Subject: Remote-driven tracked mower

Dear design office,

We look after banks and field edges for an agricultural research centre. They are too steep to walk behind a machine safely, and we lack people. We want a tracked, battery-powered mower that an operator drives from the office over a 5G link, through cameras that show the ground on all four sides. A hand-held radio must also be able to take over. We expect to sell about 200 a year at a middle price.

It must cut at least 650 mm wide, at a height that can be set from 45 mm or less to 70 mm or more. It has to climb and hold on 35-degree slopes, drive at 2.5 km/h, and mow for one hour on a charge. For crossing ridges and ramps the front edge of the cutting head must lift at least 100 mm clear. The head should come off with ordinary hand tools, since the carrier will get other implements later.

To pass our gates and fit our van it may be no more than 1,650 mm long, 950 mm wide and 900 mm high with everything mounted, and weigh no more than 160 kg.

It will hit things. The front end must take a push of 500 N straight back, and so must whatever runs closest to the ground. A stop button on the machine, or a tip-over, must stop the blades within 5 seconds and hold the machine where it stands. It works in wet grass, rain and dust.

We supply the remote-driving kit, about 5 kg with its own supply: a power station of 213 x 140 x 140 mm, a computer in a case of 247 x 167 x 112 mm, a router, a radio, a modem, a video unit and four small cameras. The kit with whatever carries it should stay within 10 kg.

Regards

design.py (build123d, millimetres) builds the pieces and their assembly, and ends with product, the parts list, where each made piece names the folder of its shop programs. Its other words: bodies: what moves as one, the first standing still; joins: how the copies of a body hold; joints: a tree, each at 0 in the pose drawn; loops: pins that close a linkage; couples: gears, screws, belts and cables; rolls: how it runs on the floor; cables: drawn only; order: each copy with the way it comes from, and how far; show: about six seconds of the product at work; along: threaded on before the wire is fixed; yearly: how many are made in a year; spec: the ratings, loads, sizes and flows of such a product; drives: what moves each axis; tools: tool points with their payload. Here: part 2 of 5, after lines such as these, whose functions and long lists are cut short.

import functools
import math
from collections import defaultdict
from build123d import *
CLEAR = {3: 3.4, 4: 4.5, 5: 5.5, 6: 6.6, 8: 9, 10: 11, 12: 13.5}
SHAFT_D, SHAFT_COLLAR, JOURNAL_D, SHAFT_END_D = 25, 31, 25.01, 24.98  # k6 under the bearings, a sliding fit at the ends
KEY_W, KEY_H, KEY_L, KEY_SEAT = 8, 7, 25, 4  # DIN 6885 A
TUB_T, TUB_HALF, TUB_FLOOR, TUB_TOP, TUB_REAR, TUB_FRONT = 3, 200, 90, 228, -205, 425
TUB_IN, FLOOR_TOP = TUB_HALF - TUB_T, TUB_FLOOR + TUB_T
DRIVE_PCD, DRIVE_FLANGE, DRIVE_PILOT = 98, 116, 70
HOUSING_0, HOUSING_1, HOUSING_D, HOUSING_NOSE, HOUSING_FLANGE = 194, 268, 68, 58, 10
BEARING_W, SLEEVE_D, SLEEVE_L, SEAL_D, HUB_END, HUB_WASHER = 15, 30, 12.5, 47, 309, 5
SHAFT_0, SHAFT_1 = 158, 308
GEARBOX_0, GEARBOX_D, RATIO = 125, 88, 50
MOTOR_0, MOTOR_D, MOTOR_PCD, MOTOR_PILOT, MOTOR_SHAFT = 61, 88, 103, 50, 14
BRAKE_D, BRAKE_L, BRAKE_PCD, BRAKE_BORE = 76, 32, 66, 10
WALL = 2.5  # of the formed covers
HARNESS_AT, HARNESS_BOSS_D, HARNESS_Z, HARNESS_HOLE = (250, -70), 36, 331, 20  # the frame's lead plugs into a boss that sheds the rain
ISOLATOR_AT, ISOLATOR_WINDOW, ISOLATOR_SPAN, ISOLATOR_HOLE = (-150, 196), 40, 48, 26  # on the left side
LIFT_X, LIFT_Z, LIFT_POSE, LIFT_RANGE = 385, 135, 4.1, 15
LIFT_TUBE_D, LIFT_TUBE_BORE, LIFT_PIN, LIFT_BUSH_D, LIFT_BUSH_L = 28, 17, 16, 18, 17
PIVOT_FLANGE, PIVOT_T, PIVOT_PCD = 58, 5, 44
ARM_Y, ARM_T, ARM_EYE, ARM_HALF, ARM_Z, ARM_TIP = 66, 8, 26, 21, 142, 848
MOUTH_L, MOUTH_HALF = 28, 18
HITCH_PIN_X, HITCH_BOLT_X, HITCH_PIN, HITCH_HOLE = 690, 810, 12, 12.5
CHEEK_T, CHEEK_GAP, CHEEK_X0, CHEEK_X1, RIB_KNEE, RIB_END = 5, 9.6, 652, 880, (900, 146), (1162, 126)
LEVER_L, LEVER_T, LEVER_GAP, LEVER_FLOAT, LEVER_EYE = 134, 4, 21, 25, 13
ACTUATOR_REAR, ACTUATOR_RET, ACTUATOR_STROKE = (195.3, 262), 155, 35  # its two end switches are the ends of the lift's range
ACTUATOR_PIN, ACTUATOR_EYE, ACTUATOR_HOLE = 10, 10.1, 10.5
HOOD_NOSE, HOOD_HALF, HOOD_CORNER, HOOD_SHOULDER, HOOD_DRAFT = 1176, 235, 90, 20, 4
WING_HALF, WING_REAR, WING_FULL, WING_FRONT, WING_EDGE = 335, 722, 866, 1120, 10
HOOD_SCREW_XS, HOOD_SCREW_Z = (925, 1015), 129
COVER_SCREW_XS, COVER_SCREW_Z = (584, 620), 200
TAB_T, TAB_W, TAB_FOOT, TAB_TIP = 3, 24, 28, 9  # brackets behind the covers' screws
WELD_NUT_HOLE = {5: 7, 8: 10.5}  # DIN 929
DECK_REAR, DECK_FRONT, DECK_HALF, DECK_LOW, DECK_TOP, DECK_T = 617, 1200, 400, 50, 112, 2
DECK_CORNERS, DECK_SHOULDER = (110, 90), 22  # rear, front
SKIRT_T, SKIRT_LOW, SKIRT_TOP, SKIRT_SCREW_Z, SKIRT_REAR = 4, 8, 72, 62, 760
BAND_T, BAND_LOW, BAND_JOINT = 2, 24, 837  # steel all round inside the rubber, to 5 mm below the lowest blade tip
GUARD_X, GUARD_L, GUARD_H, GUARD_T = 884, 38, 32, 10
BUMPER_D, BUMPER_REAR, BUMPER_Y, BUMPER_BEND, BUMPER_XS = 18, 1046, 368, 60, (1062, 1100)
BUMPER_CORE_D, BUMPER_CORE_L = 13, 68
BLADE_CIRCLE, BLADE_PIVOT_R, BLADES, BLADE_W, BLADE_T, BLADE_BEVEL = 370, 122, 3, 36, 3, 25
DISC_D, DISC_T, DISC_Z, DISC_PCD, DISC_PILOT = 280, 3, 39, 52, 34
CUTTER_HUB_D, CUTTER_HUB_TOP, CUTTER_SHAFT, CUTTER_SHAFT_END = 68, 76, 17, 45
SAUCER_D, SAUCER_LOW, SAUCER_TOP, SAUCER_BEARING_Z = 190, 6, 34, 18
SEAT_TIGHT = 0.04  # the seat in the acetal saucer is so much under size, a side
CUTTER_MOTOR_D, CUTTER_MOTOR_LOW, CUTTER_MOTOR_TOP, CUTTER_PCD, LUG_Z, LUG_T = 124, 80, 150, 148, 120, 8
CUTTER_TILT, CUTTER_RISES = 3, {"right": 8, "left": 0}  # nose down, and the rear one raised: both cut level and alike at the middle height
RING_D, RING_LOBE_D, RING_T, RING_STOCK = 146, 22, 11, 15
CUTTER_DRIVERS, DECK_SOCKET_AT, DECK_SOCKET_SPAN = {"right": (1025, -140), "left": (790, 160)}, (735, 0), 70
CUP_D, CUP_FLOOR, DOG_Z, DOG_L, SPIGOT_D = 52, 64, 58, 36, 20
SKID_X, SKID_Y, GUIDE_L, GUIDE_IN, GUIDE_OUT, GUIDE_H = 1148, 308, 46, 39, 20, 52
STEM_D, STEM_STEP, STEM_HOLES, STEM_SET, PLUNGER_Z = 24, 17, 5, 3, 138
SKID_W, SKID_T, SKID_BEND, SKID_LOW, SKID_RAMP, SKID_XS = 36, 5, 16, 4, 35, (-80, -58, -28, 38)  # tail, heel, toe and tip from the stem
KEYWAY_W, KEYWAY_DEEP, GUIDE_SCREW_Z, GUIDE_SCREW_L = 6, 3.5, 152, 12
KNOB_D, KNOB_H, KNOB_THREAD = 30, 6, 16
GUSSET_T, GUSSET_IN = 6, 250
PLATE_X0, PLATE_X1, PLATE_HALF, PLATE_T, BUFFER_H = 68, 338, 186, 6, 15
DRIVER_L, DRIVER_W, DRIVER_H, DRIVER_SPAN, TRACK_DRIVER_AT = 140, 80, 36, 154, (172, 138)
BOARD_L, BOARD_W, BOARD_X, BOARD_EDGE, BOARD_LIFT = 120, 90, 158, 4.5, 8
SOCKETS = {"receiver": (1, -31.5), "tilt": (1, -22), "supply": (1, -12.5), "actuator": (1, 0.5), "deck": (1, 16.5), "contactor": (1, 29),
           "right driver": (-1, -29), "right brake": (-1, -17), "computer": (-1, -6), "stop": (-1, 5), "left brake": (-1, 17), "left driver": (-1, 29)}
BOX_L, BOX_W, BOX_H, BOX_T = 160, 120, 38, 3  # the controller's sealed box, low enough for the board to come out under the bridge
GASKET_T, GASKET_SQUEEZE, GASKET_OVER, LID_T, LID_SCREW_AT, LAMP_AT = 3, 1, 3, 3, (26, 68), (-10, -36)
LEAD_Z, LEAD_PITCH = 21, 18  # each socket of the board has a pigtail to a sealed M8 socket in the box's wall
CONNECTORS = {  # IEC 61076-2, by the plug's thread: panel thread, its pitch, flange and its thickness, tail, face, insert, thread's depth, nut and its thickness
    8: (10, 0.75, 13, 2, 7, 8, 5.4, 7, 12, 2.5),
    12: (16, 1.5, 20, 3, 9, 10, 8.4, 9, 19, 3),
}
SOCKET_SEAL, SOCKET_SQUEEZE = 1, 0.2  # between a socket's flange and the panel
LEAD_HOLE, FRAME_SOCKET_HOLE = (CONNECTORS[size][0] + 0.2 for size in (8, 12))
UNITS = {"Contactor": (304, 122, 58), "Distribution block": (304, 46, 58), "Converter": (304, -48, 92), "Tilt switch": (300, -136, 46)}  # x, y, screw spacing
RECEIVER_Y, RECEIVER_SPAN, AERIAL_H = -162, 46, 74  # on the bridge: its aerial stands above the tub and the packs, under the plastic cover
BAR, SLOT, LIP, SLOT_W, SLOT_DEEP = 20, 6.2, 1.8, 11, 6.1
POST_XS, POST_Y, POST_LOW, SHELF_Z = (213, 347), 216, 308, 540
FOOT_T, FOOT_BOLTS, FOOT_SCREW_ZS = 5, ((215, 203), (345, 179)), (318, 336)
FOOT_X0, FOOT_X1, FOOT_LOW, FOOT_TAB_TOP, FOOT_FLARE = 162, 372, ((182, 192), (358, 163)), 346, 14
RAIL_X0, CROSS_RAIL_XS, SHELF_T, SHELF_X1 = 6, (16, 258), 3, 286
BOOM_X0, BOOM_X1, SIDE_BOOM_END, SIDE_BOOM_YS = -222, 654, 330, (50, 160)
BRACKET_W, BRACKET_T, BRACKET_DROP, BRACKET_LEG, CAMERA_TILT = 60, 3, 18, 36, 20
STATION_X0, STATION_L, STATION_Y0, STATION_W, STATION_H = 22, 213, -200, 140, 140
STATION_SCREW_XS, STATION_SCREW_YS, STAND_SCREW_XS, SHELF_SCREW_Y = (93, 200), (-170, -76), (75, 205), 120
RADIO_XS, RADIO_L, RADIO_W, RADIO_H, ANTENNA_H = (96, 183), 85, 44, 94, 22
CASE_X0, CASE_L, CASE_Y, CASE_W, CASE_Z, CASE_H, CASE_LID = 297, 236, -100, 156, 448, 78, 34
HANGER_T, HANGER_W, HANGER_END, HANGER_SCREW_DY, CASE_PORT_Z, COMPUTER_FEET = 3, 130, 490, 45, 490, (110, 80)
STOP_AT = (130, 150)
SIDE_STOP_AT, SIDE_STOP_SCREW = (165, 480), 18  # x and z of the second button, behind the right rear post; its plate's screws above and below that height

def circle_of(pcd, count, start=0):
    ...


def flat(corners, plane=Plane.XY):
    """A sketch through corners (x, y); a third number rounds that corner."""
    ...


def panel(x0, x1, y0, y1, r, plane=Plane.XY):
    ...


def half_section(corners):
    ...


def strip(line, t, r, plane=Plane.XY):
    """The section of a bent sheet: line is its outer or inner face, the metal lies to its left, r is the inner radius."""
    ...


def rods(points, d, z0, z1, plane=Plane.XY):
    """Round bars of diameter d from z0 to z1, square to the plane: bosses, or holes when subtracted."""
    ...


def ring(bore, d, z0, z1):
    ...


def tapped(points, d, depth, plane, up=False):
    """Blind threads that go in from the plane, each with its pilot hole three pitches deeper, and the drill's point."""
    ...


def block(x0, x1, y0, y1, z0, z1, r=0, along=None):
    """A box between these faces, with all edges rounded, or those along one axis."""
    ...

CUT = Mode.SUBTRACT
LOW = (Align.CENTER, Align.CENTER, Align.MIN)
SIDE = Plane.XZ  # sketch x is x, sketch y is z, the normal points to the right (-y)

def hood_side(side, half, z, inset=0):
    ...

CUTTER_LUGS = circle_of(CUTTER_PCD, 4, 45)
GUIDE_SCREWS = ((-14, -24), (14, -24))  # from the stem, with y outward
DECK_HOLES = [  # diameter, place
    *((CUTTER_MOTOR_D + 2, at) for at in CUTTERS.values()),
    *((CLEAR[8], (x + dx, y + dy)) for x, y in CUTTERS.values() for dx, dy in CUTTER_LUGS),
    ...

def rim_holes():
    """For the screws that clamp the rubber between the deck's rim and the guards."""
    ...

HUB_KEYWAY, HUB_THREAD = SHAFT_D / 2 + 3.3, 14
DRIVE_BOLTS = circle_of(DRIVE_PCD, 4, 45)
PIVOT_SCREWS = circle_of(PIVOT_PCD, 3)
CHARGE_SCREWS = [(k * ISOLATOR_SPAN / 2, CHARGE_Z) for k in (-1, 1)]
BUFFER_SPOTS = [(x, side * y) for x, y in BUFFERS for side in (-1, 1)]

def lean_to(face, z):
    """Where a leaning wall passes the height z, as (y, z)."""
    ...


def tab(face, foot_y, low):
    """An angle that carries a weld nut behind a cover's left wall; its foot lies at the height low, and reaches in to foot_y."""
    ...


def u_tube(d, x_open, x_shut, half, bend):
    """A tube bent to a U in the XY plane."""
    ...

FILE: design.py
BOARD_HOLES = [(i * (BOARD_L / 2 - BOARD_EDGE), j * (BOARD_W / 2 - BOARD_EDGE)) for i in (-1, 1) for j in (-1, 1)]
LID_SCREWS = [(i * LID_SCREW_AT[0], j * LID_SCREW_AT[1]) for i in (-1, 1) for j in (-1, 1)]
PLATE_THREADS = {
    3: [(BOARD_X + x, y) for x, y in BOARD_HOLES],
    4: [(BOARD_X + x, y) for x, y in LID_SCREWS] + [(x, y + k * span / 2) for x, y, span in UNITS.values() for k in (-1, 1)],
    5: [(TRACK_DRIVER_AT[0] + k * DRIVER_SPAN / 2, side * TRACK_DRIVER_AT[1]) for side in (-1, 1) for k in (-1, 1)],
}


def make_heat_plate():
    with BuildPart() as plate:
        extrude(panel(PLATE_X0, PLATE_X1, -PLATE_HALF, PLATE_HALF, 10), amount=PLATE_T)
        with Locations(*BUFFER_SPOTS):
            Hole(CLEAR[6] / 2)
        for d, spots in PLATE_THREADS.items():
            with Locations(*spots):
                Hole(d / 2)
    return plate.part


BOARD_T, BOARD_R = 1.6, 3


def make_controller_board():
    with BuildPart() as board:
        extrude(panel(-BOARD_L / 2, BOARD_L / 2, -BOARD_W / 2, BOARD_W / 2, BOARD_R), amount=BOARD_T)
        with Locations(*BOARD_HOLES):
            Hole(3.2 / 2)
    return board.part


LIGHT_PIPE_D, LID_Z = 3, BOX_H + GASKET_T - GASKET_SQUEEZE
LEAD_ROWS = {end: [use for use in SOCKETS if SOCKETS[use][0] == end] for end in (1, -1)}
LEAD_PORTS = {use: Plane((end * BOX_L / 2, (k - (len(row) - 1) / 2) * LEAD_PITCH, LEAD_Z), x_dir=(0, 0, 1), z_dir=(end, 0, 0)) for end, row in LEAD_ROWS.items() for k, use in enumerate(row)}


def make_controller_box():
    """A slice of box section, bedded in sealant on the heat plate."""
    with BuildPart() as box:
        with BuildSketch():
            RectangleRounded(BOX_L, BOX_W, 1.5 * BOX_T)
            RectangleRounded(BOX_L - 2 * BOX_T, BOX_W - 2 * BOX_T, 0.5 * BOX_T, mode=CUT)
        extrude(amount=BOX_H)
        for port in LEAD_PORTS.values():
            add(rods([(0, 0)], LEAD_HOLE, -BOX_T, 0, port), mode=CUT)
    return box.part


def make_lid_gasket():
    with BuildPart() as gasket:
        with BuildSketch():
            RectangleRounded(BOX_L + 2 * GASKET_OVER, BOX_W + 2 * GASKET_OVER, 7)
            RectangleRounded(BOX_L - 2 * (BOX_T + GASKET_OVER), BOX_W - 2 * (BOX_T + GASKET_OVER), 3, mode=CUT)
        extrude(amount=GASKET_T)
    return gasket.part


def make_controller_lid():
    with BuildPart() as lid:
        with BuildSketch():
            RectangleRounded(BOX_L + 2 * GASKET_OVER + 2, 2 * (LID_SCREW_AT[1] + 7), 8)
        extrude(amount=LID_T)
        with Locations(*LID_SCREWS):
            Hole(CLEAR[4] / 2)
        with Locations(LAMP_AT):
            Hole(LIGHT_PIPE_D / 2)
    return lid.part


# ======================================================================== Lift

LIFT_TUBE_HALF = TUB_IN - 1.7  # leaves 0.7 of play beside each bush's flange
PIVOT_OUTSIDE = [(LIFT_PIN / 2 - 0.05, LIFT_TUBE_HALF - LIFT_BUSH_L, 1), (LIFT_PIN / 2 - 0.05, TUB_HALF), (PIVOT_FLANGE / 2, TUB_HALF, 0.5), (PIVOT_FLANGE / 2, TUB_HALF + PIVOT_T, 0.5)]
BUSH_SEAT = LIFT_BUSH_L + 3


def make_lift_tube():
    with BuildPart() as tube:
        add(ring(LIFT_TUBE_BORE, LIFT_TUBE_D, -LIFT_TUBE_HALF, LIFT_TUBE_HALF))
        for z in (-LIFT_TUBE_HALF, LIFT_TUBE_HALF - BUSH_SEAT):
            add(rods([(0, 0)], LIFT_BUSH_D, z, z + BUSH_SEAT), mode=CUT)
    return tube.part


def make_pivot_pin():
    with BuildPart() as pin:
        revolve(half_section([(0, PIVOT_OUTSIDE[0][1]), *PIVOT_OUTSIDE, (0, TUB_HALF + PIVOT_T)]), Axis.Z)
        add(rods(PIVOT_SCREWS, CLEAR[6], TUB_HALF, TUB_HALF + PIVOT_T), mode=CUT)
    return pin.part


def make_lift_arm():
    """Its flared fork finds the cross bolt of a deck that stands on the ground."""
    low, high, slot = ARM_Z - ARM_HALF, ARM_Z + ARM_HALF, HITCH_HOLE / 2
    jaw = [(ARM_TIP, MOUTH_HALF), (ARM_TIP - MOUTH_L, slot), (HITCH_BOLT_X, slot)]
    mouth = [(x, ARM_Z - z) for x, z in jaw] + [(x, ARM_Z + z) for x, z in jaw[::-1]]
    with BuildPart() as arm:
        extrude(flat([(LIFT_X - ARM_EYE, LIFT_Z - ARM_EYE, 22), (LIFT_X + 30, LIFT_Z - ARM_EYE, 40), (LIFT_X + 110, low, 40), (ARM_TIP, low, 2), *mouth, (ARM_TIP, high, 2), (LIFT_X - ARM_EYE, high, 22)]), amount=ARM_T)
        with Locations((LIFT_X, LIFT_Z)):
            Hole(LIFT_TUBE_D / 2 + 0.15)
        with Locations((HITCH_PIN_X, ARM_Z), (HITCH_BOLT_X, ARM_Z)):
            Hole(slot)
    return arm.part


def make_lift_lever():
    """The actuator's pin pulls at the rear of a slot and carries the deck at its cut height, so that the deck's weight keeps the idlers down.
    The slot only lets the deck rise when a skid meets a bump."""
    with BuildPart() as lever:
        extrude(flat([(-24, -24, 20), (24, -24, 20), (LEVER_FLOAT + LEVER_EYE, LEVER_L + LEVER_EYE, 12), (-LEVER_EYE, LEVER_L + LEVER_EYE, 12), (-24, 15, 60)]), amount=LEVER_T)
        Hole(LIFT_TUBE_D / 2 + 0.15)
        with BuildSketch():
            with Locations((LEVER_FLOAT / 2, LEVER_L)):
                SlotCenterToCenter(LEVER_FLOAT, ACTUATOR_HOLE)
        extrude(amount=LEVER_T, mode=CUT)
    return lever.part


def make_cover_bow():
    faces = [hood_side(side, HOOD_HALF, COVER_SCREW_Z, WALL) for side in (-1, 1)]
    low, top = ARM_Z + ARM_HALF, COVER_SCREW_Z + TAB_TIP
    x0, x1 = COVER_SCREW_XS[0] - TAB_W / 2, COVER_SCREW_XS[1] + TAB_W / 2
    with BuildPart() as bow:
        extrude(strip([lean_to(faces[0], top), lean_to(faces[0], low), lean_to(faces[1], low), lean_to(faces[1], top)], TAB_T, TAB_T, Plane.YZ.offset(x0)), amount=x1 - x0)
        for face in faces:
            add(rods([(x, 0) for x in COVER_SCREW_XS], WELD_NUT_HOLE[5], -TAB_T - 1, 1, face), mode=CUT)
    return bow.part


# ======================================================================== Deck

def make_hood_tab():
    return tab(hood_side(1, WING_HALF, HOOD_SCREW_Z, WALL), WING_HALF - WALL - TAB_FOOT, DECK_TOP)


def cheek(nose):
    """Stands on the deck beside a lift arm; nose is its outline ahead of the cross bolt."""
    high = ARM_Z + ARM_HALF
    with BuildPart() as plate:
        extrude(flat([(CHEEK_X0, DECK_TOP), *nose, (HITCH_BOLT_X + 16, high, 15), (HITCH_PIN_X - 18, high, 15), (CHEEK_X0, DECK_TOP + 20, 10)]), amount=CHEEK_T)
        with Locations((HITCH_PIN_X, ARM_Z), (HITCH_BOLT_X, ARM_Z)):
            Hole(HITCH_HOLE / 2)
    return plate.part


def make_hitch_cheek():
    return cheek([(CHEEK_X1, DECK_TOP), (CHEEK_X1, DECK_TOP + 10, 5)])


def make_deck_rib():
    """The outer cheek, which runs on to the front rim and carries the motors' weight."""
    return cheek([(RIB_END[0], DECK_TOP), (*RIB_END, 8), (*RIB_KNEE, 40)])


GUSSET_Z = DECK_TOP - DECK_T - GUSSET_T


def make_deck_gusset():
    """Under the left front corner, and turned over under the right: it spreads a knock on skid or bumper into the rim."""
    inset = DECK_SHOULDER + 0.5
    x, y = DECK_FRONT - inset, DECK_HALF - inset
    with BuildPart() as gusset:
        extrude(flat([(BUMPER_REAR, y, 6), (BUMPER_REAR, y - 36, 20), (x - 62, GUSSET_IN, 20), (x, GUSSET_IN, 6), (x, y, DECK_CORNERS[1] - inset)], Plane.XY.offset(-GUSSET_T / 2)), amount=GUSSET_T)
        for d, spot in DECK_HOLES:
            if spot[0] > BUMPER_REAR and spot[1] > GUSSET_IN:
                with Locations(spot):
                    Hole(d / 2)
    return gusset.part


RING_FACE = Plane(Rot(0, CUTTER_TILT, 0) * Pos(0, 0, RING_T))


def ring_outline():
    with BuildSketch() as outline:
        Circle(RING_D / 2)
        with Locations(*CUTTER_LUGS):
            Circle(RING_LOBE_D / 2)
        fillet(outline.vertices().filter_by(lambda v: abs(v.Y) > 1 and math.hypot(v.X, v.Y) < RING_D / 2 + 0.01), 8)
    return outline.sketch


def make_motor_ring():
    """A wedge on the deck, which tips its motor nose down."""
    with BuildPart() as plate:
        extrude(ring_outline(), amount=RING_STOCK)
        split(bisect_by=RING_FACE, keep=Keep.BOTTOM)
        add(rods([(0, 0)], CUTTER_MOTOR_D + 0.4, -2 * RING_T, 1, RING_FACE) + rods(CUTTER_LUGS, 8, -2 * RING_T, 1, RING_FACE), mode=CUT)
    return plate.part


DISC_TOP, DISC_SCREWS, DISC_THREAD = DISC_Z + DISC_T, circle_of(DISC_PCD, 4, 45), 12
BEARING_TOP = SAUCER_BEARING_Z + 12
CUTTER_HUB_OUTSIDE = [(SPIGOT_D / 2, SAUCER_BEARING_Z + 0.5, 0.7), (SPIGOT_D / 2, BEARING_TOP), (13, BEARING_TOP), (13, DISC_Z - 3), (DISC_PILOT / 2, DISC_Z - 3, 1), (DISC_PILOT / 2, DISC_TOP), (CUTTER_HUB_D / 2, DISC_TOP, 0.5), (CUTTER_HUB_D / 2, CUTTER_HUB_TOP, 1)]
CUTTER_HUB_INSIDE = [(CLEAR[10] / 2, SAUCER_BEARING_Z + 0.5), (CLEAR[10] / 2, CUTTER_SHAFT_END - 1), (CUTTER_SHAFT / 2, CUTTER_SHAFT_END - 1), (CUTTER_SHAFT / 2, CUP_FLOOR), (CUP_D / 2, CUP_FLOOR), (CUP_D / 2, CUTTER_HUB_TOP, 1)]
DOG_W = CUTTER_SHAFT + 0.2


def make_cutter_hub():
    """Driven by the flats of the motor's shaft; its collar stands round the motor's nose against wrapping grass."""
    with BuildPart() as hub:
        revolve(half_section(CUTTER_HUB_OUTSIDE + CUTTER_HUB_INSIDE[::-1]), Axis.Z)
        with BuildSketch(Plane.XY.offset(DOG_Z)):
            SlotOverall(DOG_L, DOG_W)
        extrude(amount=CUP_FLOOR - DOG_Z, mode=CUT)
        add(tapped(DISC_SCREWS, 6, DISC_THREAD, Plane((0, 0, DISC_TOP), x_dir=(1, 0, 0), z_dir=(0, 0, -1))), mode=CUT)
    return hub.part


def make_cutter_disc():
    with BuildPart() as disc:
        add(ring(DISC_PILOT + 0.2, DISC_D, 0, DISC_T))
        with Locations(*DISC_SCREWS):
            Hole(CLEAR[6] / 2)
        with PolarLocations(BLADE_PIVOT_R, BLADES):
            Hole(8.4 / 2)
    return disc.part


BLADE_TIP, BLADE_EYE = round(math.sqrt((BLADE_CIRCLE / 2) ** 2 - (BLADE_W / 2) ** 2)) - BLADE_PIVOT_R, 12.3


def make_blade():
    """Swings free on its bolt; both long edges are ground, so that it can be turned over."""
    half, run = BLADE_W / 2, BLADE_T / math.tan(math.radians(BLADE_BEVEL))
    with BuildPart() as blade:
        with BuildSketch():
            with Locations(((BLADE_TIP - half) / 2, 0)):
                RectangleRounded(BLADE_TIP + half, BLADE_W, 2)
            Circle(BLADE_EYE / 2, mode=CUT)
        extrude(amount=BLADE_T)
        for way in (-1, 1):
            extrude(flat([(way * half, 0), (way * half, BLADE_T), (way * (half - run), BLADE_T)], Plane.YZ.offset(-half)), amount=BLADE_TIP + half, mode=CUT)
    return blade.part


SAUCER_OUTSIDE = [(30, SAUCER_LOW), (SAUCER_D / 2, SAUCER_TOP - 7), (SAUCER_D / 2, SAUCER_TOP, 1.5)]
SAUCER_INSIDE = [(18, SAUCER_LOW), (18, SAUCER_BEARING_Z), (21 - SEAT_TIGHT, SAUCER_BEARING_Z), (21 - SEAT_TIGHT, SAUCER_TOP, 0.5)]  # 6004 seat
SAUCER_GROOVE = (44.5, BEARING_TOP, 1.85)  # DIN 472


def make_saucer():
    """Turns free under the disc, and keeps the blades out of the soil."""
    with BuildPart() as saucer:
        revolve(half_section(SAUCER_OUTSIDE + SAUCER_INSIDE[::-1]), Axis.Z)
        add(rods([(0, 0)], SAUCER_GROOVE[0], SAUCER_GROOVE[1], sum(SAUCER_GROOVE[1:])), mode=CUT)
    return saucer.part


GUIDE_R, GUIDE_BORE, GUIDE_THREAD = 8, STEM_D + 0.2, 17


def make_skid_guide():
    """Stands on the deck with y outward; the plunger comes in from the inner side, and the guide screw from whichever end lies ahead."""
    with BuildPart() as guide:
        extrude(panel(-GUIDE_L / 2, GUIDE_L / 2, -GUIDE_IN, GUIDE_OUT, GUIDE_R), amount=GUIDE_H)
        Hole(GUIDE_BORE / 2)
        add(rods([(0, PLUNGER_Z - DECK_TOP)], 16, 0, GUIDE_IN, SIDE), mode=CUT)
        add(rods([(0, GUIDE_SCREW_Z - DECK_TOP)], 8, -GUIDE_L, GUIDE_L, Plane.YZ), mode=CUT)
        add(tapped(GUIDE_SCREWS, 8, GUIDE_THREAD, Plane.XY, up=True), mode=CUT)
    return guide.part


SKID_SLOPE = math.tan(math.radians(SKID_RAMP))
STEM_LOW = SKID_LOW - SKID_XS[2] * SKID_SLOPE + SKID_T / math.cos(math.radians(SKID_RAMP))  # where the stem's axis meets the skid's ramp
STEM_HOLE_ZS = [PLUNGER_Z + k * STEM_STEP for k in range(STEM_HOLES)]
STEM_TRAVEL = (STEM_HOLES - 1) * STEM_STEP
STEM_TOP, STEM_HOLE, STEM_THREAD = DECK_TOP + GUIDE_H + STEM_TRAVEL, 8.2, KNOB_THREAD + 2  # the knob meets the guide at the highest cut
STOP_PIN_D, STOP_PIN_L = 5, 40
STOP_PIN_Z = GUSSET_Z - STOP_PIN_D / 2  # meets the gusset at the lowest cut


def stem_keyway():
    """The guide screw runs in it, and keeps the holes in line with the plunger and the skid pointing ahead."""
    with BuildSketch(Plane.YZ.offset(STEM_D / 2 - KEYWAY_DEEP)) as keyway:
        with Locations((0, GUIDE_SCREW_Z + STEM_TRAVEL / 2)):
            SlotCenterToCenter(STEM_TRAVEL + 2, KEYWAY_W, rotation=90)
    return keyway.sketch


def make_skid_stem():
    with BuildPart() as stem:
        add(rods([(0, 0)], STEM_D, 0, STEM_TOP))
        split(bisect_by=Plane((0, 0, STEM_LOW), z_dir=(-SKID_SLOPE, 0, 1)))
        extrude(stem_keyway(), amount=KEYWAY_DEEP, mode=CUT)
        add(rods([(0, z) for z in STEM_HOLE_ZS], STEM_HOLE, -STEM_D, STEM_D, SIDE), mode=CUT)
        add(rods([(0, STOP_PIN_Z)], STOP_PIN_D, -STEM_D, STEM_D, Plane.YZ), mode=CUT)
        add(tapped([(0, 0)], 8, STEM_THREAD, Plane.XY.offset(STEM_TOP)), mode=CUT)
    return stem.part


def make_skid():
    """A runner whose ramp ends 50 mm above the ground; its tail is turned up for backing."""
    tail, heel, toe, tip = SKID_XS
    line = [(tail, SKID_LOW + (heel - tail) * SKID_SLOPE), (heel, SKID_LOW), (toe, SKID_LOW), (tip, SKID_LOW + (tip - toe) * SKID_SLOPE)]
    with BuildPart() as skid:
        extrude(strip(line, SKID_T, SKID_BEND, SIDE.offset(-SKID_W / 2)), amount=SKID_W)
    return skid.part


def rim_band(way, ends, inset, t, low):
    """A U that lies so far inside the deck's rim, round its front (1) or its rear (-1), with both ends at x = ends."""
    half, x = DECK_HALF - inset, DECK_FRONT - inset if way > 0 else DECK_REAR + inset
    line = [(ends, -way * half), (x, -way * half), (x, way * half), (ends, way * half)]
    with BuildPart() as band:
        extrude(strip(line, t, DECK_CORNERS[way > 0] - inset - t, Plane.XY.offset(low)), amount=SKIRT_TOP - low)
        add(rim_holes(), mode=CUT)
    return band.part


def make_skirt():
    return rim_band(1, SKIRT_REAR, DECK_T, SKIRT_T, SKIRT_LOW)


def make_rear_flap():
    return rim_band(-1, SKIRT_REAR - 1, DECK_T, SKIRT_T, SKIRT_LOW)


BAND_INSET = DECK_T + SKIRT_T


def make_front_guard():
    """With the rear guard it closes the plane of the blades in steel, and keeps the rubber out of them."""
    return rim_band(1, BAND_JOINT + 0.5, BAND_INSET, BAND_T, BAND_LOW)


def make_rear_guard():
    return rim_band(-1, BAND_JOINT - 0.5, BAND_INSET, BAND_T, BAND_LOW)


def make_side_guard():
    with BuildPart() as guard:
        extrude(panel(-GUARD_L / 2, GUARD_L / 2, -GUARD_H / 2, GUARD_H / 2, 4), amount=GUARD_T)
        Hole(CLEAR[6] / 2)
    return guard.part


def make_bumper():
    with BuildPart() as bumper:
        add(u_tube(BUMPER_D, BUMPER_REAR, DECK_FRONT, BUMPER_Y, BUMPER_BEND))
        add(rods([(x, side * BUMPER_Y) for x in BUMPER_XS for side in (-1, 1)], CLEAR[6], -BUMPER_D, 0), mode=CUT)
    return bumper.part


BUMPER_CORE_ZS = [x - BUMPER_REAR for x in BUMPER_XS]


def make_bumper_core():
    """Lies on the tube's lower wall, welded shut at its end, and takes the two screws that come up through the deck."""
    with BuildPart() as core:
        Cylinder(BUMPER_CORE_D / 2, BUMPER_CORE_L, align=LOW)
        add(rods([(0, z) for z in BUMPER_CORE_ZS], 6, -BUMPER_D, BUMPER_D, Plane.YZ), mode=CUT)
    return core.part


# ======================================================================== Camera frame

def make_frame_foot():
    tabs = []
    for x in POST_XS[::-1]:
        half = [(BAR / 2 + FOOT_FLARE, POST_LOW), (BAR / 2, POST_LOW + FOOT_FLARE, 5), (BAR / 2, FOOT_TAB_TOP, 3)]
        tabs += [(x + c[0], *c[1:]) for c in half] + [(x - c[0], *c[1:]) for c in half[::-1]]
    (x0, z0), (x1, z1) = FOOT_LOW
    with BuildPart() as foot:
        extrude(flat([(FOOT_X0, POST_LOW, 4), (x0, POST_LOW - 70, 20), (x0, z0, 8), (x1, z1, 10), (FOOT_X1, z1 + 22, 10), (FOOT_X1, POST_LOW), *tabs[1:]]), amount=FOOT_T)
        with Locations(*FOOT_BOLTS):
            Hole(CLEAR[8] / 2)
        with Locations(*[(x, z) for x in POST_XS for z in FOOT_SCREW_ZS]):
            Hole(CLEAR[5] / 2)
    return foot.part


BAR_CORE, BAR_THREAD = 4.2, 18
_slot = [(BAR / 2, SLOT / 2), (BAR / 2 - LIP, SLOT / 2), (BAR / 2 - LIP, SLOT_W / 2), (6.6, SLOT_W / 2), (BAR / 2 - SLOT_DEEP, 2.8)]
_quarter = [(BAR / 2 - 1, -BAR / 2), (BAR / 2, 1 - BAR / 2), *[(a, -b) for a, b in _slot], *_slot[::-1]]
BAR_OUTLINE = [p for turn in ((1, 0), (0, 1), (-1, 0), (0, -1)) for p in ((a * turn[0] - b * turn[1], a * turn[1] + b * turn[0]) for a, b in _quarter)]
RAIL_Y, RAIL_Z, SHELF_TOP = POST_Y - BAR, SHELF_Z - BAR / 2, SHELF_Z + SHELF_T
BOOM_Z = SHELF_TOP + BAR / 2
BARS = {  # start, end, cross holes, tapped ends
    "Post": (POST_LOW, SHELF_Z, [RAIL_Z], ()),
    "Side rail": (RAIL_X0, POST_XS[1] + BAR / 2, CROSS_RAIL_XS, ()),
    "Cross rail": (BAR / 2 - RAIL_Y, RAIL_Y - BAR / 2, [], (-1, 1)),
    "Boom": (BOOM_X0, BOOM_X1, CROSS_RAIL_XS, (-1, 1)),
    "Side boom": (BAR / 2, SIDE_BOOM_END, SIDE_BOOM_YS, (1,)),
}


def bar(name):
    """A length of slotted profile along z; its cross holes run along y."""
    start, end, holes, ends = BARS[name]
    with BuildPart() as part:
        extrude(flat(BAR_OUTLINE, Plane.XY.offset(start)), amount=end - start)
        add(rods([(0, 0)], BAR_CORE, start, end), mode=CUT)
        for z in holes:
            add(rods([(0, z)], CLEAR[5], -BAR, BAR, SIDE), mode=CUT)
        for way in ends:
            add(rods([(0, 0)], 5, *((start, start + BAR_THREAD) if way < 0 else (end - BAR_THREAD, end))), mode=CUT)
    return part.part


def make_post():
    return bar("Post")


def make_side_rail():
    return bar("Side rail")


def make_cross_rail():
    return bar("Cross rail")


def make_boom():
    return bar("Boom")


def make_side_boom():
    return bar("Side boom")


STATION_Y1 = STATION_Y0 + STATION_W
BOOM_SCREWS = [(x, 0) for x in CROSS_RAIL_XS] + [(CROSS_RAIL_XS[1], side * y) for side in (-1, 1) for y in SIDE_BOOM_YS]
SHELF_SCREWS = [(CROSS_RAIL_XS[0], side * SHELF_SCREW_Y) for side in (-1, 1)]
STATION_SCREWS = [(x, y) for x in STATION_SCREW_XS for y in STATION_SCREW_YS]
STAND_SCREWS = [(x, STATION_Y1 + 22) for x in STAND_SCREW_XS]
SHELF_PORT = (140, 45)


def make_shelf():
    with BuildPart() as shelf:
        extrude(panel(RAIL_X0, SHELF_X1, -RAIL_Y - BAR / 2, RAIL_Y + BAR / 2, 5), amount=SHELF_T)
        with Locations(*BOOM_SCREWS, *SHELF_SCREWS, *STATION_SCREWS, *STAND_SCREWS):
            Hole(CLEAR[5] / 2)
        with Locations(STOP_AT):
            Hole(22.3 / 2)  # 22 mm stop button
        with Locations(SHELF_PORT):
            Hole(HARNESS_HOLE / 2)
    return shelf.part


STOP_SCREWS = [(POST_XS[0], SIDE_STOP_AT[1] + k * SIDE_STOP_SCREW) for k in (-1, 1)]


def make_stop_plate():
    """Carries the second stop button on the right, where the power station hides the first."""
    x, z = SIDE_STOP_AT
    with BuildPart() as plate:
        extrude(panel(x - 30, POST_XS[0] + BAR / 2, z - 30, z + 30, 5), amount=SHELF_T)
        with Locations(SIDE_STOP_AT):
            Hole(22.3 / 2)
        with Locations(*STOP_SCREWS):
            Hole(CLEAR[5] / 2)
    return plate.part


_lean = Vector(-math.sin(math.radians(CAMERA_TILT)), 0, -math.cos(math.radians(CAMERA_TILT)))
CAMERA_SEAT = Plane(Vector(0, 0, -BRACKET_DROP) + _lean * (BRACKET_LEG / 2 + 2), x_dir=_lean, z_dir=(-_lean.Z, 0, _lean.X))  # the bracket's back, behind the camera


def make_camera_bracket():
    """Hangs on the end of a boom, with x outward."""
    tip = Vector(0, 0, -BRACKET_DROP) + _lean * BRACKET_LEG
    with BuildPart() as bracket:
        extrude(strip([(0, BAR / 2), (0, -BRACKET_DROP), (tip.X, tip.Z)], BRACKET_T, BRACKET_T, SIDE.offset(-BRACKET_W / 2)), amount=BRACKET_W)
        add(rods([(0, 0)], CLEAR[5], -1, BRACKET_T + 1, Plane.YZ) + rods([(0, 0)], CLEAR[6], -1, BRACKET_T + 1, CAMERA_SEAT), mode=CUT)
    return bracket.part


RADIO_Z = SHELF_TOP + STATION_H
RADIO_SCREWS = [(x + dx, RADIO_Z + 40) for x in RADIO_XS for dx in (-25, 25)]


def make_radio_stand():
    x0, x1 = RADIO_XS[0] - 36, RADIO_XS[1] + 36
    with BuildPart() as stand:
        extrude(strip([(STATION_Y1, RADIO_Z + 60), (STATION_Y1, SHELF_TOP), (STATION_Y1 + 34, SHELF_TOP)], SHELF_T, SHELF_T, Plane.YZ.offset(x0)), amount=x1 - x0)
        add(rods(STAND_SCREWS, CLEAR[5], SHELF_TOP, SHELF_TOP + SHELF_T), mode=CUT)
        add(rods(RADIO_SCREWS, CLEAR[4], -STATION_Y1 - SHELF_T, -STATION_Y1, SIDE), mode=CUT)
        extrude(panel(x0 + 30, x1 - 30, SHELF_TOP + 35, RADIO_Z - 15, 10, SIDE.offset(-STATION_Y1)), amount=-SHELF_T, mode=CUT)  # over the station's sockets
    return stand.part


HANGER_X = CROSS_RAIL_XS[1] + BAR / 2
HANGER_SCREWS = [(CASE_Y + k * HANGER_SCREW_DY, RAIL_Z) for k in (-1, 1)]
COMPUTER_X = CASE_X0 + CASE_L / 2
COMPUTER_SCREWS = [(COMPUTER_X + i * COMPUTER_FEET[0] / 2, CASE_Y + j * COMPUTER_FEET[1] / 2) for i in (-1, 1) for j in (-1, 1)]


def make_case_hanger():
    low = CASE_Z - HANGER_T
    with BuildPart() as hanger:
        extrude(strip([(HANGER_X, SHELF_Z - 1), (HANGER_X, low), (HANGER_END, low)], HANGER_T, HANGER_T, SIDE.offset(-CASE_Y - HANGER_W / 2)), amount=HANGER_W)
        add(rods(HANGER_SCREWS, CLEAR[5], HANGER_X, HANGER_X + HANGER_T, Plane.YZ) + rods([(CASE_Y, CASE_PORT_Z)], 44, HANGER_X, HANGER_X + HANGER_T, Plane.YZ), mode=CUT)
        add(rods(COMPUTER_SCREWS, CLEAR[4], low, CASE_Z), mode=CUT)
    return hanger.part


# ======================================================================== Standard parts

HEXAGON = {4: 7, 5: 8, 6: 10, 8: 13, 10: 16, 12: 18}
HEADS = {  # diameter, height, key
    "ISO4762": {3: (5.5, 3, 2.5), 4: (7, 4, 3), 5: (8.5, 5, 4), 6: (10, 6, 5), 8: (13, 8, 6)},
    "ISO7380": {4: (7.6, 2.2, 2.5), 5: (9.5, 2.75, 3), 6: (10.5, 3.3, 4), 8: (14, 4.4, 5)},
    "ISO4017": {8: (0, 5.3, 0), 10: (0, 6.4, 0), 12: (0, 7.5, 0)},
}


def hexagon(across, z0, z1):
    with BuildPart() as part:
        extrude(flat(circle_of(across / math.cos(math.radians(30)), 6), Plane.XY.offset(z0)), amount=z1 - z0)
    return part.part


def turned(corners):
    with BuildPart() as part:
        revolve(half_section(corners), Axis.Z)
    return part.part


def shank(d, length, top=0):
    return turned([(0, -length), (d / 2, -length, 0.6 if d > 4 else 0.4), (d / 2, top), (0, top)])


def make_screw(standard, d, length):
    head, high, key = HEADS[standard][d]
    with BuildPart() as screw:
        add(shank(d, length))
        if standard == "ISO4017":
            add(hexagon(HEXAGON[d], 0, high))
        else:
            crown = [(head / 2, 0.15 * high), (0.42 * head, 0.55 * high), (0.24 * head, high)] if standard == "ISO7380" else [(head / 2, high, 0.1 * high)]
            add(turned([(0, 0), (head / 2, 0), *crown, (0, high)]))
            add(hexagon(key, 0.45 * high, high), mode=CUT)
    return screw.part


def make_nut(d, high, collar=0):
    with BuildPart() as nut:
        add(hexagon(HEXAGON[d], 0, high))
        if collar:
            add(rods([(0, 0)], 0.9 * HEXAGON[d], high, high + collar))
        Hole(d / 2)
    return nut.part


def make_weld_nut(d, across, high, pilot):
    with BuildPart() as nut:
        add([hexagon(across, 0, high - pilot), *rods([(0, 0)], WELD_NUT_HOLE[d] - 0.1, -pilot, 0)])
        Hole(d / 2)
    return nut.part


def make_flange_screw(length):
    with BuildPart() as screw:
        add(shank(5, length))
        add(turned([(0, 0), (5.9, 0), (5.9, 1), (4.2, 1), (3.6, 2), (2.2, 2.75), (0, 2.75)]))
        add(hexagon(3, 1, 2.75), mode=CUT)
    return screw.part


def make_flange_bolt():
    with BuildPart() as bolt:
        add(shank(8, 20))
        add(turned([(0, 0), (9, 0), (9, 1.2), (6.4, 2.6), (0, 2.6)]))
        add(hexagon(13, 1.2, 8.1))
    return bolt.part


def make_shoulder_screw(d, length, thread, thread_l, head, high, key):
    with BuildPart() as screw:
        add(shank(thread, thread_l))
        add(turned([(0, 0), (d / 2 - 0.02, 0), (d / 2 - 0.02, length), (head / 2, length), (head / 2, length + high, 0.5), (0, length + high)]))
        add(hexagon(key, length + high / 2, length + high), mode=CUT)
    return screw.part


BLADE_SHOULDER = 3.5


def make_blade_bolt():
    with BuildPart() as bolt:
        add(shank(8, 16))
        add(turned([(0, 0), (6, 0), (6, BLADE_SHOULDER), (11, BLADE_SHOULDER), (11, BLADE_SHOULDER + 1.5), (0, BLADE_SHOULDER + 1.5)]))
        add(hexagon(17, BLADE_SHOULDER + 1.5, BLADE_SHOULDER + 5))
    return bolt.part


def make_ring(bore, d, high):
    with BuildPart() as part:
        add(ring(bore, d, 0, high))
    return part.part


def make_inner_ring(bore, d, high):
    return turned([(bore / 2, 0, 0.6), (d / 2, 0), (d / 2, high), (bore / 2, high, 0.6)])


def make_outer_ring(inner, d, high):
    """With the balls and seals, which reach in to the inner ring and lie 0.3 below the faces."""
    r, race = inner / 2 + 0.05, d / 2 - 0.17 * (d - inner)
    return turned([(r, 0.3), (race, 0.3), (race, 0), (d / 2, 0, 0.6), (d / 2, high, 0.6), (race, high), (race, high - 0.3), (r, high - 0.3)])

def make_circlip(bore, d, t, gap, lug_r):
    with BuildPart() as clip:
        add(ring(bore, d, 0, t))
        add(rods([(k * (gap / 2 + 2.2), -lug_r) for k in (-1, 1)], 4.4, 0, t))
        add(block(-gap / 2, gap / 2, -d, 0, 0, t) + rods([(k * (gap / 2 + 2.2), -lug_r) for k in (-1, 1)], 2, 0, t), mode=CUT)
    return clip.part


def make_shaft_seal():
    lip, rim = SLEEVE_D / 2, SEAL_D / 2 + 0.04
    return turned([(lip, 0), (rim, 0), (rim, 7, 0.5), (rim - 1.5, 7), (rim - 1.5, 1.8), (lip + 2.5, 1.8), (lip + 2.5, 6), (lip, 5.4), (lip, 4.8), (lip + 1.1, 2), (lip, 0.6)])


def make_spring_pin():
    r = STOP_PIN_D / 2 + 0.04
    with BuildPart() as pin:
        add(turned([(1.5, 0), (r, 0, 0.5), (r, STOP_PIN_L, 0.5), (1.5, STOP_PIN_L)]))
        add(block(-0.2, 0.2, 0, r, 0, STOP_PIN_L), mode=CUT)
    return pin.part


def make_parallel_key():
    with BuildPart() as key:
        with BuildSketch():
            SlotOverall(KEY_L, KEY_W)
        extrude(amount=KEY_H)
    return key.part


def make_lift_bush():
    return turned([(8, 1), (12, 1), (12, 0), (LIFT_BUSH_D / 2 + 0.03, 0), (LIFT_BUSH_D / 2 + 0.03, 1 - LIFT_BUSH_L, 0.5), (8, 1 - LIFT_BUSH_L)])


HITCH_PIN_L, LINCH_AT = 28, 22.4


def make_hitch_pin():
    with BuildPart() as pin:
        add(turned([(0, -HITCH_PIN_L), (HITCH_PIN / 2, -HITCH_PIN_L, 1.5), (HITCH_PIN / 2, 0), (10, 0), (10, 4, 1), (0, 4)]))
        add(rods([(0, -LINCH_AT)], 4.6, -10, 10, Plane.YZ), mode=CUT)
    return pin.part


def make_linch_pin():
    """The head rests on the pin that it locks at z = 0; its ring has snapped down beyond that pin's end, at +y."""
    with BuildPart() as pin:
        add(shank(4.5, 32))
        add(block(-4, 4, -2.5, 9, 0, 7, 1))
        with Locations(Location((0, 7.5, -13), (90, 0, 0))):
            Torus(16, 1)
    return pin.part


def make_slot_nut():
    """z = 0 is the face of the profile."""
    half = [(2.9, -0.6), (2.9, -LIP), (5, -LIP), (5, -3.3), (2.9, -5.4)]
    with BuildPart() as nut:
        extrude(flat(half + [(-y, z) for y, z in half[::-1]], Plane.YZ.offset(-5)), amount=10)
        Hole(5 / 2)
    return nut.part


def make_guide_screw():
    with BuildPart() as screw:
        add(turned([(0, -GUIDE_SCREW_L), (2.75, -GUIDE_SCREW_L, 0.3), (2.75, 4 - GUIDE_SCREW_L), (4, 4 - GUIDE_SCREW_L, 0.6), (4, 0), (0, 0)]))
        add(hexagon(4, -4, 0), mode=CUT)
    return screw.part


def make_skid_knob():
    with BuildPart() as knob:
        add([shank(8, KNOB_THREAD), turned([(0, 0), (KNOB_D / 2, 0, 0.6), (KNOB_D / 2, KNOB_H, 0.6), (0, KNOB_H)])])
    return knob.part


CASE_LEADS = (((0, -3.5), 6), ((-3, 3.5), 4), ((3, 3.5), 4))  # place in the grommet, diameter


def make_grommet(t, bores):
    r = HARNESS_HOLE / 2
    with BuildPart() as grommet:
        add(turned([(0, 2), (r + 2, 2, 1), (r + 2, 0), (r, 0), (r, -t), (r + 1.2, -t), (r + 1.2, -t - 2, 1.2), (0, -t - 2)]))
        add([hole for spot, d in bores for hole in rods([spot], d, -t - 2, 2)], mode=CUT)
    return grommet.part


def make_panel_socket(size):
    """Comes in from behind the panel, whose back is z = 0; its contacts are left out"""
    thread, _, flange, flange_t, tail, face, insert, deep, *_ = CONNECTORS[size]
    seat = SOCKET_SQUEEZE - SOCKET_SEAL
    with BuildPart() as socket:
        add(turned([(0, -tail), (thread / 2, -tail), (thread / 2, seat - flange_t), (flange / 2, seat - flange_t), (flange / 2, seat), (thread / 2, seat), (thread / 2, face, 0.4), (0, face)]))
        add(ring(insert, size, face - deep, face), mode=CUT)
    return socket.part


def make_socket_seal(size):
    thread, _, flange, *_ = CONNECTORS[size]
    with BuildPart() as seal:
        add(ring(thread, flange, SOCKET_SQUEEZE / 2 - SOCKET_SEAL, SOCKET_SQUEEZE / 2))
    return seal.part


def make_socket_nut(size):
    thread, *_, across, high = CONNECTORS[size]
    with BuildPart() as nut:
        add(hexagon(across, 0, high))
        Hole(thread / 2)
    return nut.part


PLUG_BEND, PLUG_ARM, FRAME_PLUG_L = 19, 24, 55


def plug_nose(size, grip_d, grip_l):
    """The threaded ring, from z = 0 up."""
    insert, deep = CONNECTORS[size][6:8]
    r, reach = insert / 2 + 0.1, deep - 0.5
    return turned([(0, deep), (r, deep), (r, 0), (size / 2, 0, 0.4), (size / 2, reach), (grip_d / 2, reach), (grip_d / 2, grip_l), (0, grip_l)])


def make_lead_plug():
    """Angled; its lead leaves along x."""
    with BuildPart() as plug:
        add([plug_nose(8, 10, 11), turned([(0, 11), (6.25, 11), (6.25, PLUG_BEND + 6.25, 0.5), (0, PLUG_BEND + 6.25)])])
        add(rods([(0, PLUG_BEND)], 11, 0, PLUG_ARM, Plane.YZ))
    return plug.part


def make_frame_plug():
    with BuildPart() as plug:
        add([plug_nose(12, 20, 14), turned([(0, 14), (9.5, 14), (9.5, FRAME_PLUG_L - 10), (8.5, FRAME_PLUG_L - 10), (8.5, FRAME_PLUG_L, 2), (0, FRAME_PLUG_L)])])
    return plug.part


def make_light_pipe():
    r = LIGHT_PIPE_D / 2 - 0.05
    return turned([(0, -30), (r, -30), (r, 0), (2, 0), (2, 1, 0.6), (0, 1)])


def make_buffer_plate():
    return turned([(0, -18), (3, -18, 0.6), (3, 0), (10, 0), (10, 2), (0, 2)])


def make_buffer_rubber():
    return turned([(0, 2), (10, 2), (9, BUFFER_H / 2), (10, BUFFER_H - 2), (0, BUFFER_H - 2)])


# ======================================================================== Bought units

MOTOR_BOLTS = circle_of(MOTOR_PCD, 4, 45)
BRAKE_BOLTS = circle_of(BRAKE_PCD, 3, 60)
CARRIER_U = 150


def make_gearbox_housing():
    r, flange = GEARBOX_D / 2, DRIVE_FLANGE / 2
    outside = [(flange, GEARBOX_0, 1), (flange, GEARBOX_0 + 10, 1), (r, GEARBOX_0 + 10), (r, TUB_IN - 10), (flange, TUB_IN - 10, 1), (flange, TUB_IN, 1)]
    inside = [(MOTOR_PILOT / 2 + 0.02, GEARBOX_0), (MOTOR_PILOT / 2 + 0.02, GEARBOX_0 + 3), (13.05, GEARBOX_0 + 3), (13.05, 138), (36, 138), (36, 170), (21.05, 170), (21.05, HOUSING_0 - 0.5), (DRIVE_PILOT / 2 + 0.02, HOUSING_0 - 0.5), (DRIVE_PILOT / 2 + 0.02, TUB_IN)]
    with BuildPart() as housing:
        revolve(half_section(outside + inside[::-1]), Axis.Z)
        add(rods(DRIVE_BOLTS, 8, TUB_IN - 10, TUB_IN) + rods(MOTOR_BOLTS, 6, GEARBOX_0, GEARBOX_0 + 10), mode=CUT)
    return housing.part


def make_gearbox_output():
    with BuildPart() as carrier:
        add(turned([(0, CARRIER_U), (35, CARRIER_U), (35, 169.8), (21, 169.8), (21, HOUSING_0 - 1), (SHAFT_D / 2, HOUSING_0 - 1, 0.5), (SHAFT_D / 2, SHAFT_0 - 2), (0, SHAFT_0 - 2)]))
        add(block(0, HUB_KEYWAY, -KEY_W / 2, KEY_W / 2, SHAFT_0, HOUSING_0), mode=CUT)
    return carrier.part


def make_gearbox_input():
    with BuildPart() as sun:
        add(turned([(MOTOR_SHAFT / 2, GEARBOX_0 + 4), (13, GEARBOX_0 + 4), (13, 138.2), (30, 138.2), (30, CARRIER_U - 0.2), (0, CARRIER_U - 0.2), (0, 148), (MOTOR_SHAFT / 2, 148)]))
        add(block(0, 9.3, -2.5, 2.5, GEARBOX_0, 148), mode=CUT)
    return sun.part


MOTOR_GLAND = (90, MOTOR_D / 2 + 10)  # along the motor, and from its axis


def make_drive_motor():
    r, face = MOTOR_D / 2, GEARBOX_0 - 8
    outside = [(r, MOTOR_0, 2), (r, face), (DRIVE_FLANGE / 2, face, 1), (DRIVE_FLANGE / 2, GEARBOX_0, 1), (MOTOR_PILOT / 2, GEARBOX_0), (MOTOR_PILOT / 2, GEARBOX_0 + 2.5, 0.5)]
    inside = [(5.05, MOTOR_0), (5.05, MOTOR_0 + 12), (25.5, MOTOR_0 + 12), (25.5, face - 2), (7.05, face - 2), (7.05, GEARBOX_0 + 2.5)]
    with BuildPart() as motor:
        revolve(half_section(outside + inside[::-1]), Axis.Z)
        add([Rot(0, 0, a) * block(r - 4, r + 1, -2.5, 2.5, MOTOR_0 + 12, face - 4) for a in range(30, 331, 20)], mode=CUT)  # fins
        add(rods([(0, MOTOR_GLAND[0])], 15, r - 3, MOTOR_GLAND[1], Plane.YZ))
        add(rods(MOTOR_BOLTS, CLEAR[6], face, GEARBOX_0) + rods(BRAKE_BOLTS, 4, MOTOR_0, MOTOR_0 + 10), mode=CUT)
    return motor.part


def make_drive_rotor():
    """With its two keys."""
    face = GEARBOX_0 - 8
    with BuildPart() as rotor:
        add(turned([(0, MOTOR_0 - 16), (5, MOTOR_0 - 16, 0.5), (5, MOTOR_0 + 12.2), (25, MOTOR_0 + 12.2), (25, face - 2.2), (7, face - 2.2), (7, 147, 0.5), (0, 147)]))
        add([block(0, 9, -2.5, 2.5, GEARBOX_0 + 6, 146), block(0, 6.2, -1.5, 1.5, MOTOR_0 - 14, MOTOR_0 - 2)])
    return rotor.part


BRAKE_DISC, BRAKE_PLATE, BRAKE_GAP, BRAKE_HUB = 5.5, 4, 0.15, 18
BRAKE_SLEEVES = [(x, -y) for x, y in BRAKE_BOLTS]


def make_brake_body():
    low = BRAKE_DISC + BRAKE_PLATE + BRAKE_GAP
    with BuildPart() as body:
        add(turned([(BRAKE_HUB / 2 + 0.5, low), (BRAKE_D / 2, low), (BRAKE_D / 2, BRAKE_L, 0.8), (BRAKE_HUB / 2 + 0.5, BRAKE_L)]))
        add(rods(BRAKE_SLEEVES, 7, 0, low))
        add(rods(BRAKE_SLEEVES, 4.3, 0, BRAKE_L), mode=CUT)
    return body.part


def make_brake_plate():
    with BuildPart() as plate:
        add(ring(BRAKE_HUB + 1, BRAKE_D - 1, BRAKE_DISC, BRAKE_DISC + BRAKE_PLATE))
        add(rods(BRAKE_SLEEVES, 7.4, 0, BRAKE_L), mode=CUT)
    return plate.part


def make_brake_disc():
    with BuildPart() as disc:
        add(turned([(BRAKE_BORE / 2, 0), (28.5, 0), (28.5, BRAKE_DISC), (BRAKE_HUB / 2, BRAKE_DISC), (BRAKE_HUB / 2, 14), (BRAKE_BORE / 2, 14)]))
        add(block(0, 6.4, -1.5, 1.5, 0, 14), mode=CUT)
    return disc.part


ACTUATOR_OFF, ACTUATOR_ROD, ACTUATOR_GEAR = 38, 20, (14, 44)


def make_actuator_housing():
    """The rear pin is the origin, the rod points along z, the motor lies at -x."""
    low, high = ACTUATOR_GEAR
    top = ACTUATOR_RET - 17
    with BuildPart() as housing:
        with BuildSketch(Plane.XY.offset(low)):
            with Locations((-ACTUATOR_OFF / 2, 0)):
                SlotCenterToCenter(ACTUATOR_OFF, 44)
        extrude(amount=high - low)
        fillet(housing.edges().filter_by(Plane.XY), 2.5)
        add([block(-10, 10, -10, 10, 0, low), *rods([(0, 0)], 23, -10, 10, SIDE), *rods([(-34, 0)], 10, 3, low)])
        add(rods([(0, 0)], 33, high, top) + rods([(0, 0)], 36, top - 14, top))
        add(rods([(0, 0)], ACTUATOR_EYE, -11, 11, SIDE) + rods([(0, 0)], ACTUATOR_ROD + 0.3, high - 2, top), mode=CUT)
    return housing.part


def make_actuator_motor():
    with BuildPart() as motor:
        add(rods([(-ACTUATOR_OFF, 0)], 34, ACTUATOR_GEAR[1], ACTUATOR_GEAR[1] + 58))
        fillet(motor.edges().group_by(Axis.Z)[-1], 3)
    return motor.part


def make_actuator_rod():
    with BuildPart() as rod:
        add(turned([(0, ACTUATOR_GEAR[1]), (ACTUATOR_ROD / 2, ACTUATOR_GEAR[1]), (ACTUATOR_ROD / 2, ACTUATOR_RET + 12, 2), (0, ACTUATOR_RET + 12)]))
        add(rods([(0, ACTUATOR_RET)], ACTUATOR_EYE, -11, 11, SIDE), mode=CUT)
    return rod.part


NOSE_Z, CUTTER_GLAND_Z = CUP_FLOOR + 2, 137


def make_cutter_motor():
    r = CUTTER_MOTOR_D / 2
    outside = [(22, NOSE_Z, 1), (22, CUTTER_MOTOR_LOW), (r, CUTTER_MOTOR_LOW, 5), (r, CUTTER_MOTOR_TOP, 6), (24, CUTTER_MOTOR_TOP), (23, CUTTER_MOTOR_TOP - 1), (0, CUTTER_MOTOR_TOP - 1)]
    inside = [(12.05, NOSE_Z), (12.05, 94), (38.5, 94), (38.5, 134), (0, 134)]
    with BuildPart() as motor:
        revolve(half_section(outside + inside[::-1]), Axis.Z)
        add([Rot(0, 0, 45 + 90 * k) * block(r - 12, CUTTER_PCD / 2 + 10, -11, 11, LUG_Z, LUG_Z + LUG_T, 8, Axis.Z) for k in range(4)])
        add(rods([(0, CUTTER_GLAND_Z)], 14, r - 3, r + 10, Plane.YZ))
        add(rods(CUTTER_LUGS, CLEAR[8], LUG_Z, LUG_Z + LUG_T), mode=CUT)
    return motor.part


def make_cutter_rotor():
    r = CUTTER_SHAFT / 2
    with BuildPart() as rotor:
        add(turned([(5, CUTTER_SHAFT_END), (r - 0.01, CUTTER_SHAFT_END, 0.7), (r - 0.01, DOG_Z), (12, DOG_Z), (12, 94.2), (38, 94.2), (38, 133.8), (0, 133.8), (0, NOSE_Z), (5, NOSE_Z)]))
        add([block(-13, 13, *sorted((k * r, k * 13)), DOG_Z, NOSE_Z - 0.5) for k in (-1, 1)], mode=CUT)  # driving flats
    return rotor.part


PLUNGER_THREAD, PLUNGER_TRAVEL = 26, 8


def make_plunger_body():
    with BuildPart() as body:
        add([shank(16, PLUNGER_THREAD), hexagon(19, 0, 8)])
        Hole(8.1 / 2)
    return body.part


def make_plunger_pin():
    return turned([(0, -PLUNGER_THREAD - PLUNGER_TRAVEL), (4, -PLUNGER_THREAD - PLUNGER_TRAVEL, 1), (4, 8), (9, 8), (8, 22), (15.5, 28), (15.5, 37, 4), (0, 37)])


EAR_T = 4


def ears(span, d, wide=16):
    """The mounting foot of a unit, along y."""
    with BuildPart() as foot:
        add(block(-wide / 2, wide / 2, -span / 2 - 7, span / 2 + 7, 0, EAR_T, 4, Axis.Z))
        add(rods([(0, -span / 2), (0, span / 2)], CLEAR[d], 0, EAR_T), mode=CUT)
    return foot.part


def finned(x, y, high, fins):
    with BuildPart() as case:
        add(block(-x / 2, x / 2, -y / 2, y / 2, 0, high, 3, Axis.Y))
        step = (x - 10) / fins
        add([block(step * (k - fins / 2 + 0.25), step * (k - fins / 2 + 0.75), -y / 2, y / 2, high - 5, high) for k in range(fins)], mode=CUT)
    return case.part


DRIVER_PORT = (24, 18, DRIVER_L / 2 + 8)  # aside, up, and along


def make_motor_driver():
    """Its length lies along y; glands for the motor at one end, for supply and signals at the other."""
    x, z, end = DRIVER_PORT
    with BuildPart() as driver:
        add([finned(DRIVER_W, DRIVER_L, DRIVER_H, 9), ears(DRIVER_SPAN, 5, 22)])
        add(rods([(-x, z), (x, z)], 13, 0, end, SIDE) + rods([(-x, z), (x, z)], 13, -end, 0, SIDE))
    return driver.part


CONTACTOR_STUD, BLOCK_STUD_XS = (11, 46, 52), (-19.5, -6.5, 6.5, 19.5)  # aside, foot and tip; for the left track, the right, the supply and the deck


def make_contactor():
    aside, foot, tip = CONTACTOR_STUD
    with BuildPart() as unit:
        add([ears(UNITS["Contactor"][2], 4), turned([(0, 0), (21, 0), (21, 40, 2), (0, 40)])])
        add([Pos(0, y, 0) * hexagon(13, 40, foot) for y in (-aside, aside)] + rods([(0, -aside), (0, aside)], 8, 40, tip))
    return unit.part


def make_converter_fuse():
    """Screws onto the contactor's live stud, so that the thin lead is fused where it starts."""
    with BuildPart() as fuse:
        add([hexagon(15, 0, 9), *rods([(0, 0)], 12, 9, 18)])
        add(rods([(0, 0)], 8, 0, 8), mode=CUT)
    return fuse.part


def make_distribution_block():
    with BuildPart() as unit:
        add([ears(UNITS["Distribution block"][2], 4), block(-26, 26, -21, 21, 0, 24, 3, Axis.Z)])
        add(rods([(x, y) for x in BLOCK_STUD_XS for y in (-11, 11)], 6, 24, 36))
    return unit.part


def make_converter():
    with BuildPart() as unit:
        add([ears(UNITS["Converter"][2], 4), finned(56, 74, 30, 6)])
    return unit.part


def make_receiver():
    with BuildPart() as unit:
        add([ears(RECEIVER_SPAN, 5), block(-22, 22, -15, 15, 0, 16, 2, Axis.Z), *rods([(-14, 0)], 6, 16, AERIAL_H)])
    return unit.part


def make_tilt_switch():
    with BuildPart() as unit:
        add([ears(UNITS["Tilt switch"][2], 4), turned([(0, 0), (16, 0), (16, 26, 2), (0, 26)])])
    return unit.part


def make_deck_socket():
    with BuildPart() as unit:
        add([ears(DECK_SOCKET_SPAN, 5), block(-22, 22, -26, 26, 0, 40, 4, Axis.Z), *rods([(0, 22)], 28, -32, 0, Plane.YZ)])
        add(rods([(0, 22)], 22, -32, -20, Plane.YZ) + [block(-32, -20, -1.5, 1.5, 22, 34.5)], mode=CUT)
    return unit.part


def make_deck_plug():
    with BuildPart() as plug:
        add(rods([(0, 22)], 22, -32, -20, Plane.YZ) + rods([(0, 22)], 30, -50, -32, Plane.YZ) + rods([(0, 22)], 19, -62, -50, Plane.YZ) + [block(-32, -20, -1.5, 1.5, 22, 34.5)])
    return plug.part


FUSE_STUD_XS = (-12, 0, 12)  # for the charging socket, the left pack and the right


def wall_unit(studs, knob=False):
    """Hangs inside the tub's wall, which lies at z = 0 and above; studs are the places of its terminals toward +y."""
    with BuildPart() as unit:
        add([block(-31, 31, -19, 19, -10, 0, 5, Axis.Z), block(-18, 18, -19, 19, -32, -10, 4, Axis.Z)])
        add(rods([(0, -22)], 8, 0, 27, SIDE) + rods([(x, -22) for x in studs], 8, -27, 0, SIDE))
        add(rods([(k * ISOLATOR_SPAN / 2, 0) for k in (-1, 1)], 5, -10, 0), mode=CUT)
        if knob:
            add(rods([(0, 0)], 24, 0, 8))
            add(rods([(0, 0)], 10.1, -6, 8) + rods([(0, 0)], 14.2, -6, -2.9), mode=CUT)
    return unit.part


def make_isolator():
    return wall_unit([0], knob=True)


def make_isolator_knob():
    with BuildPart() as knob:
        add(rods([(0, 0)], 14, -6, -3) + rods([(0, 0)], 10, -3, 8) + rods([(0, 0)], 24, 8, 11) + [block(-3, 3, -11.5, 11.5, 11, 20, 2, Axis.Y)])
    return knob.part


def make_fuse_holder():
    return wall_unit(FUSE_STUD_XS)


CHARGE_GLAND = (8, 24, 16)  # aside, up, and out from the wall


def make_charge_socket():
    """Stands on the outside of the tub's rear wall, which lies at z = 0 and below."""
    aside, up, out = CHARGE_GLAND
    with BuildPart() as unit:
        add([block(-31, 31, -19, 19, 0, 12, 5, Axis.Z), *rods([(0, 0)], 34, 12, 29), *rods([(-aside, out), (aside, out)], 8, -up, 0, SIDE)])
        add(rods([(y, 0) for y, _ in CHARGE_SCREWS], 5, 0, 10) + rods([(0, 0)], 22, 17, 29), mode=CUT)
    return unit.part
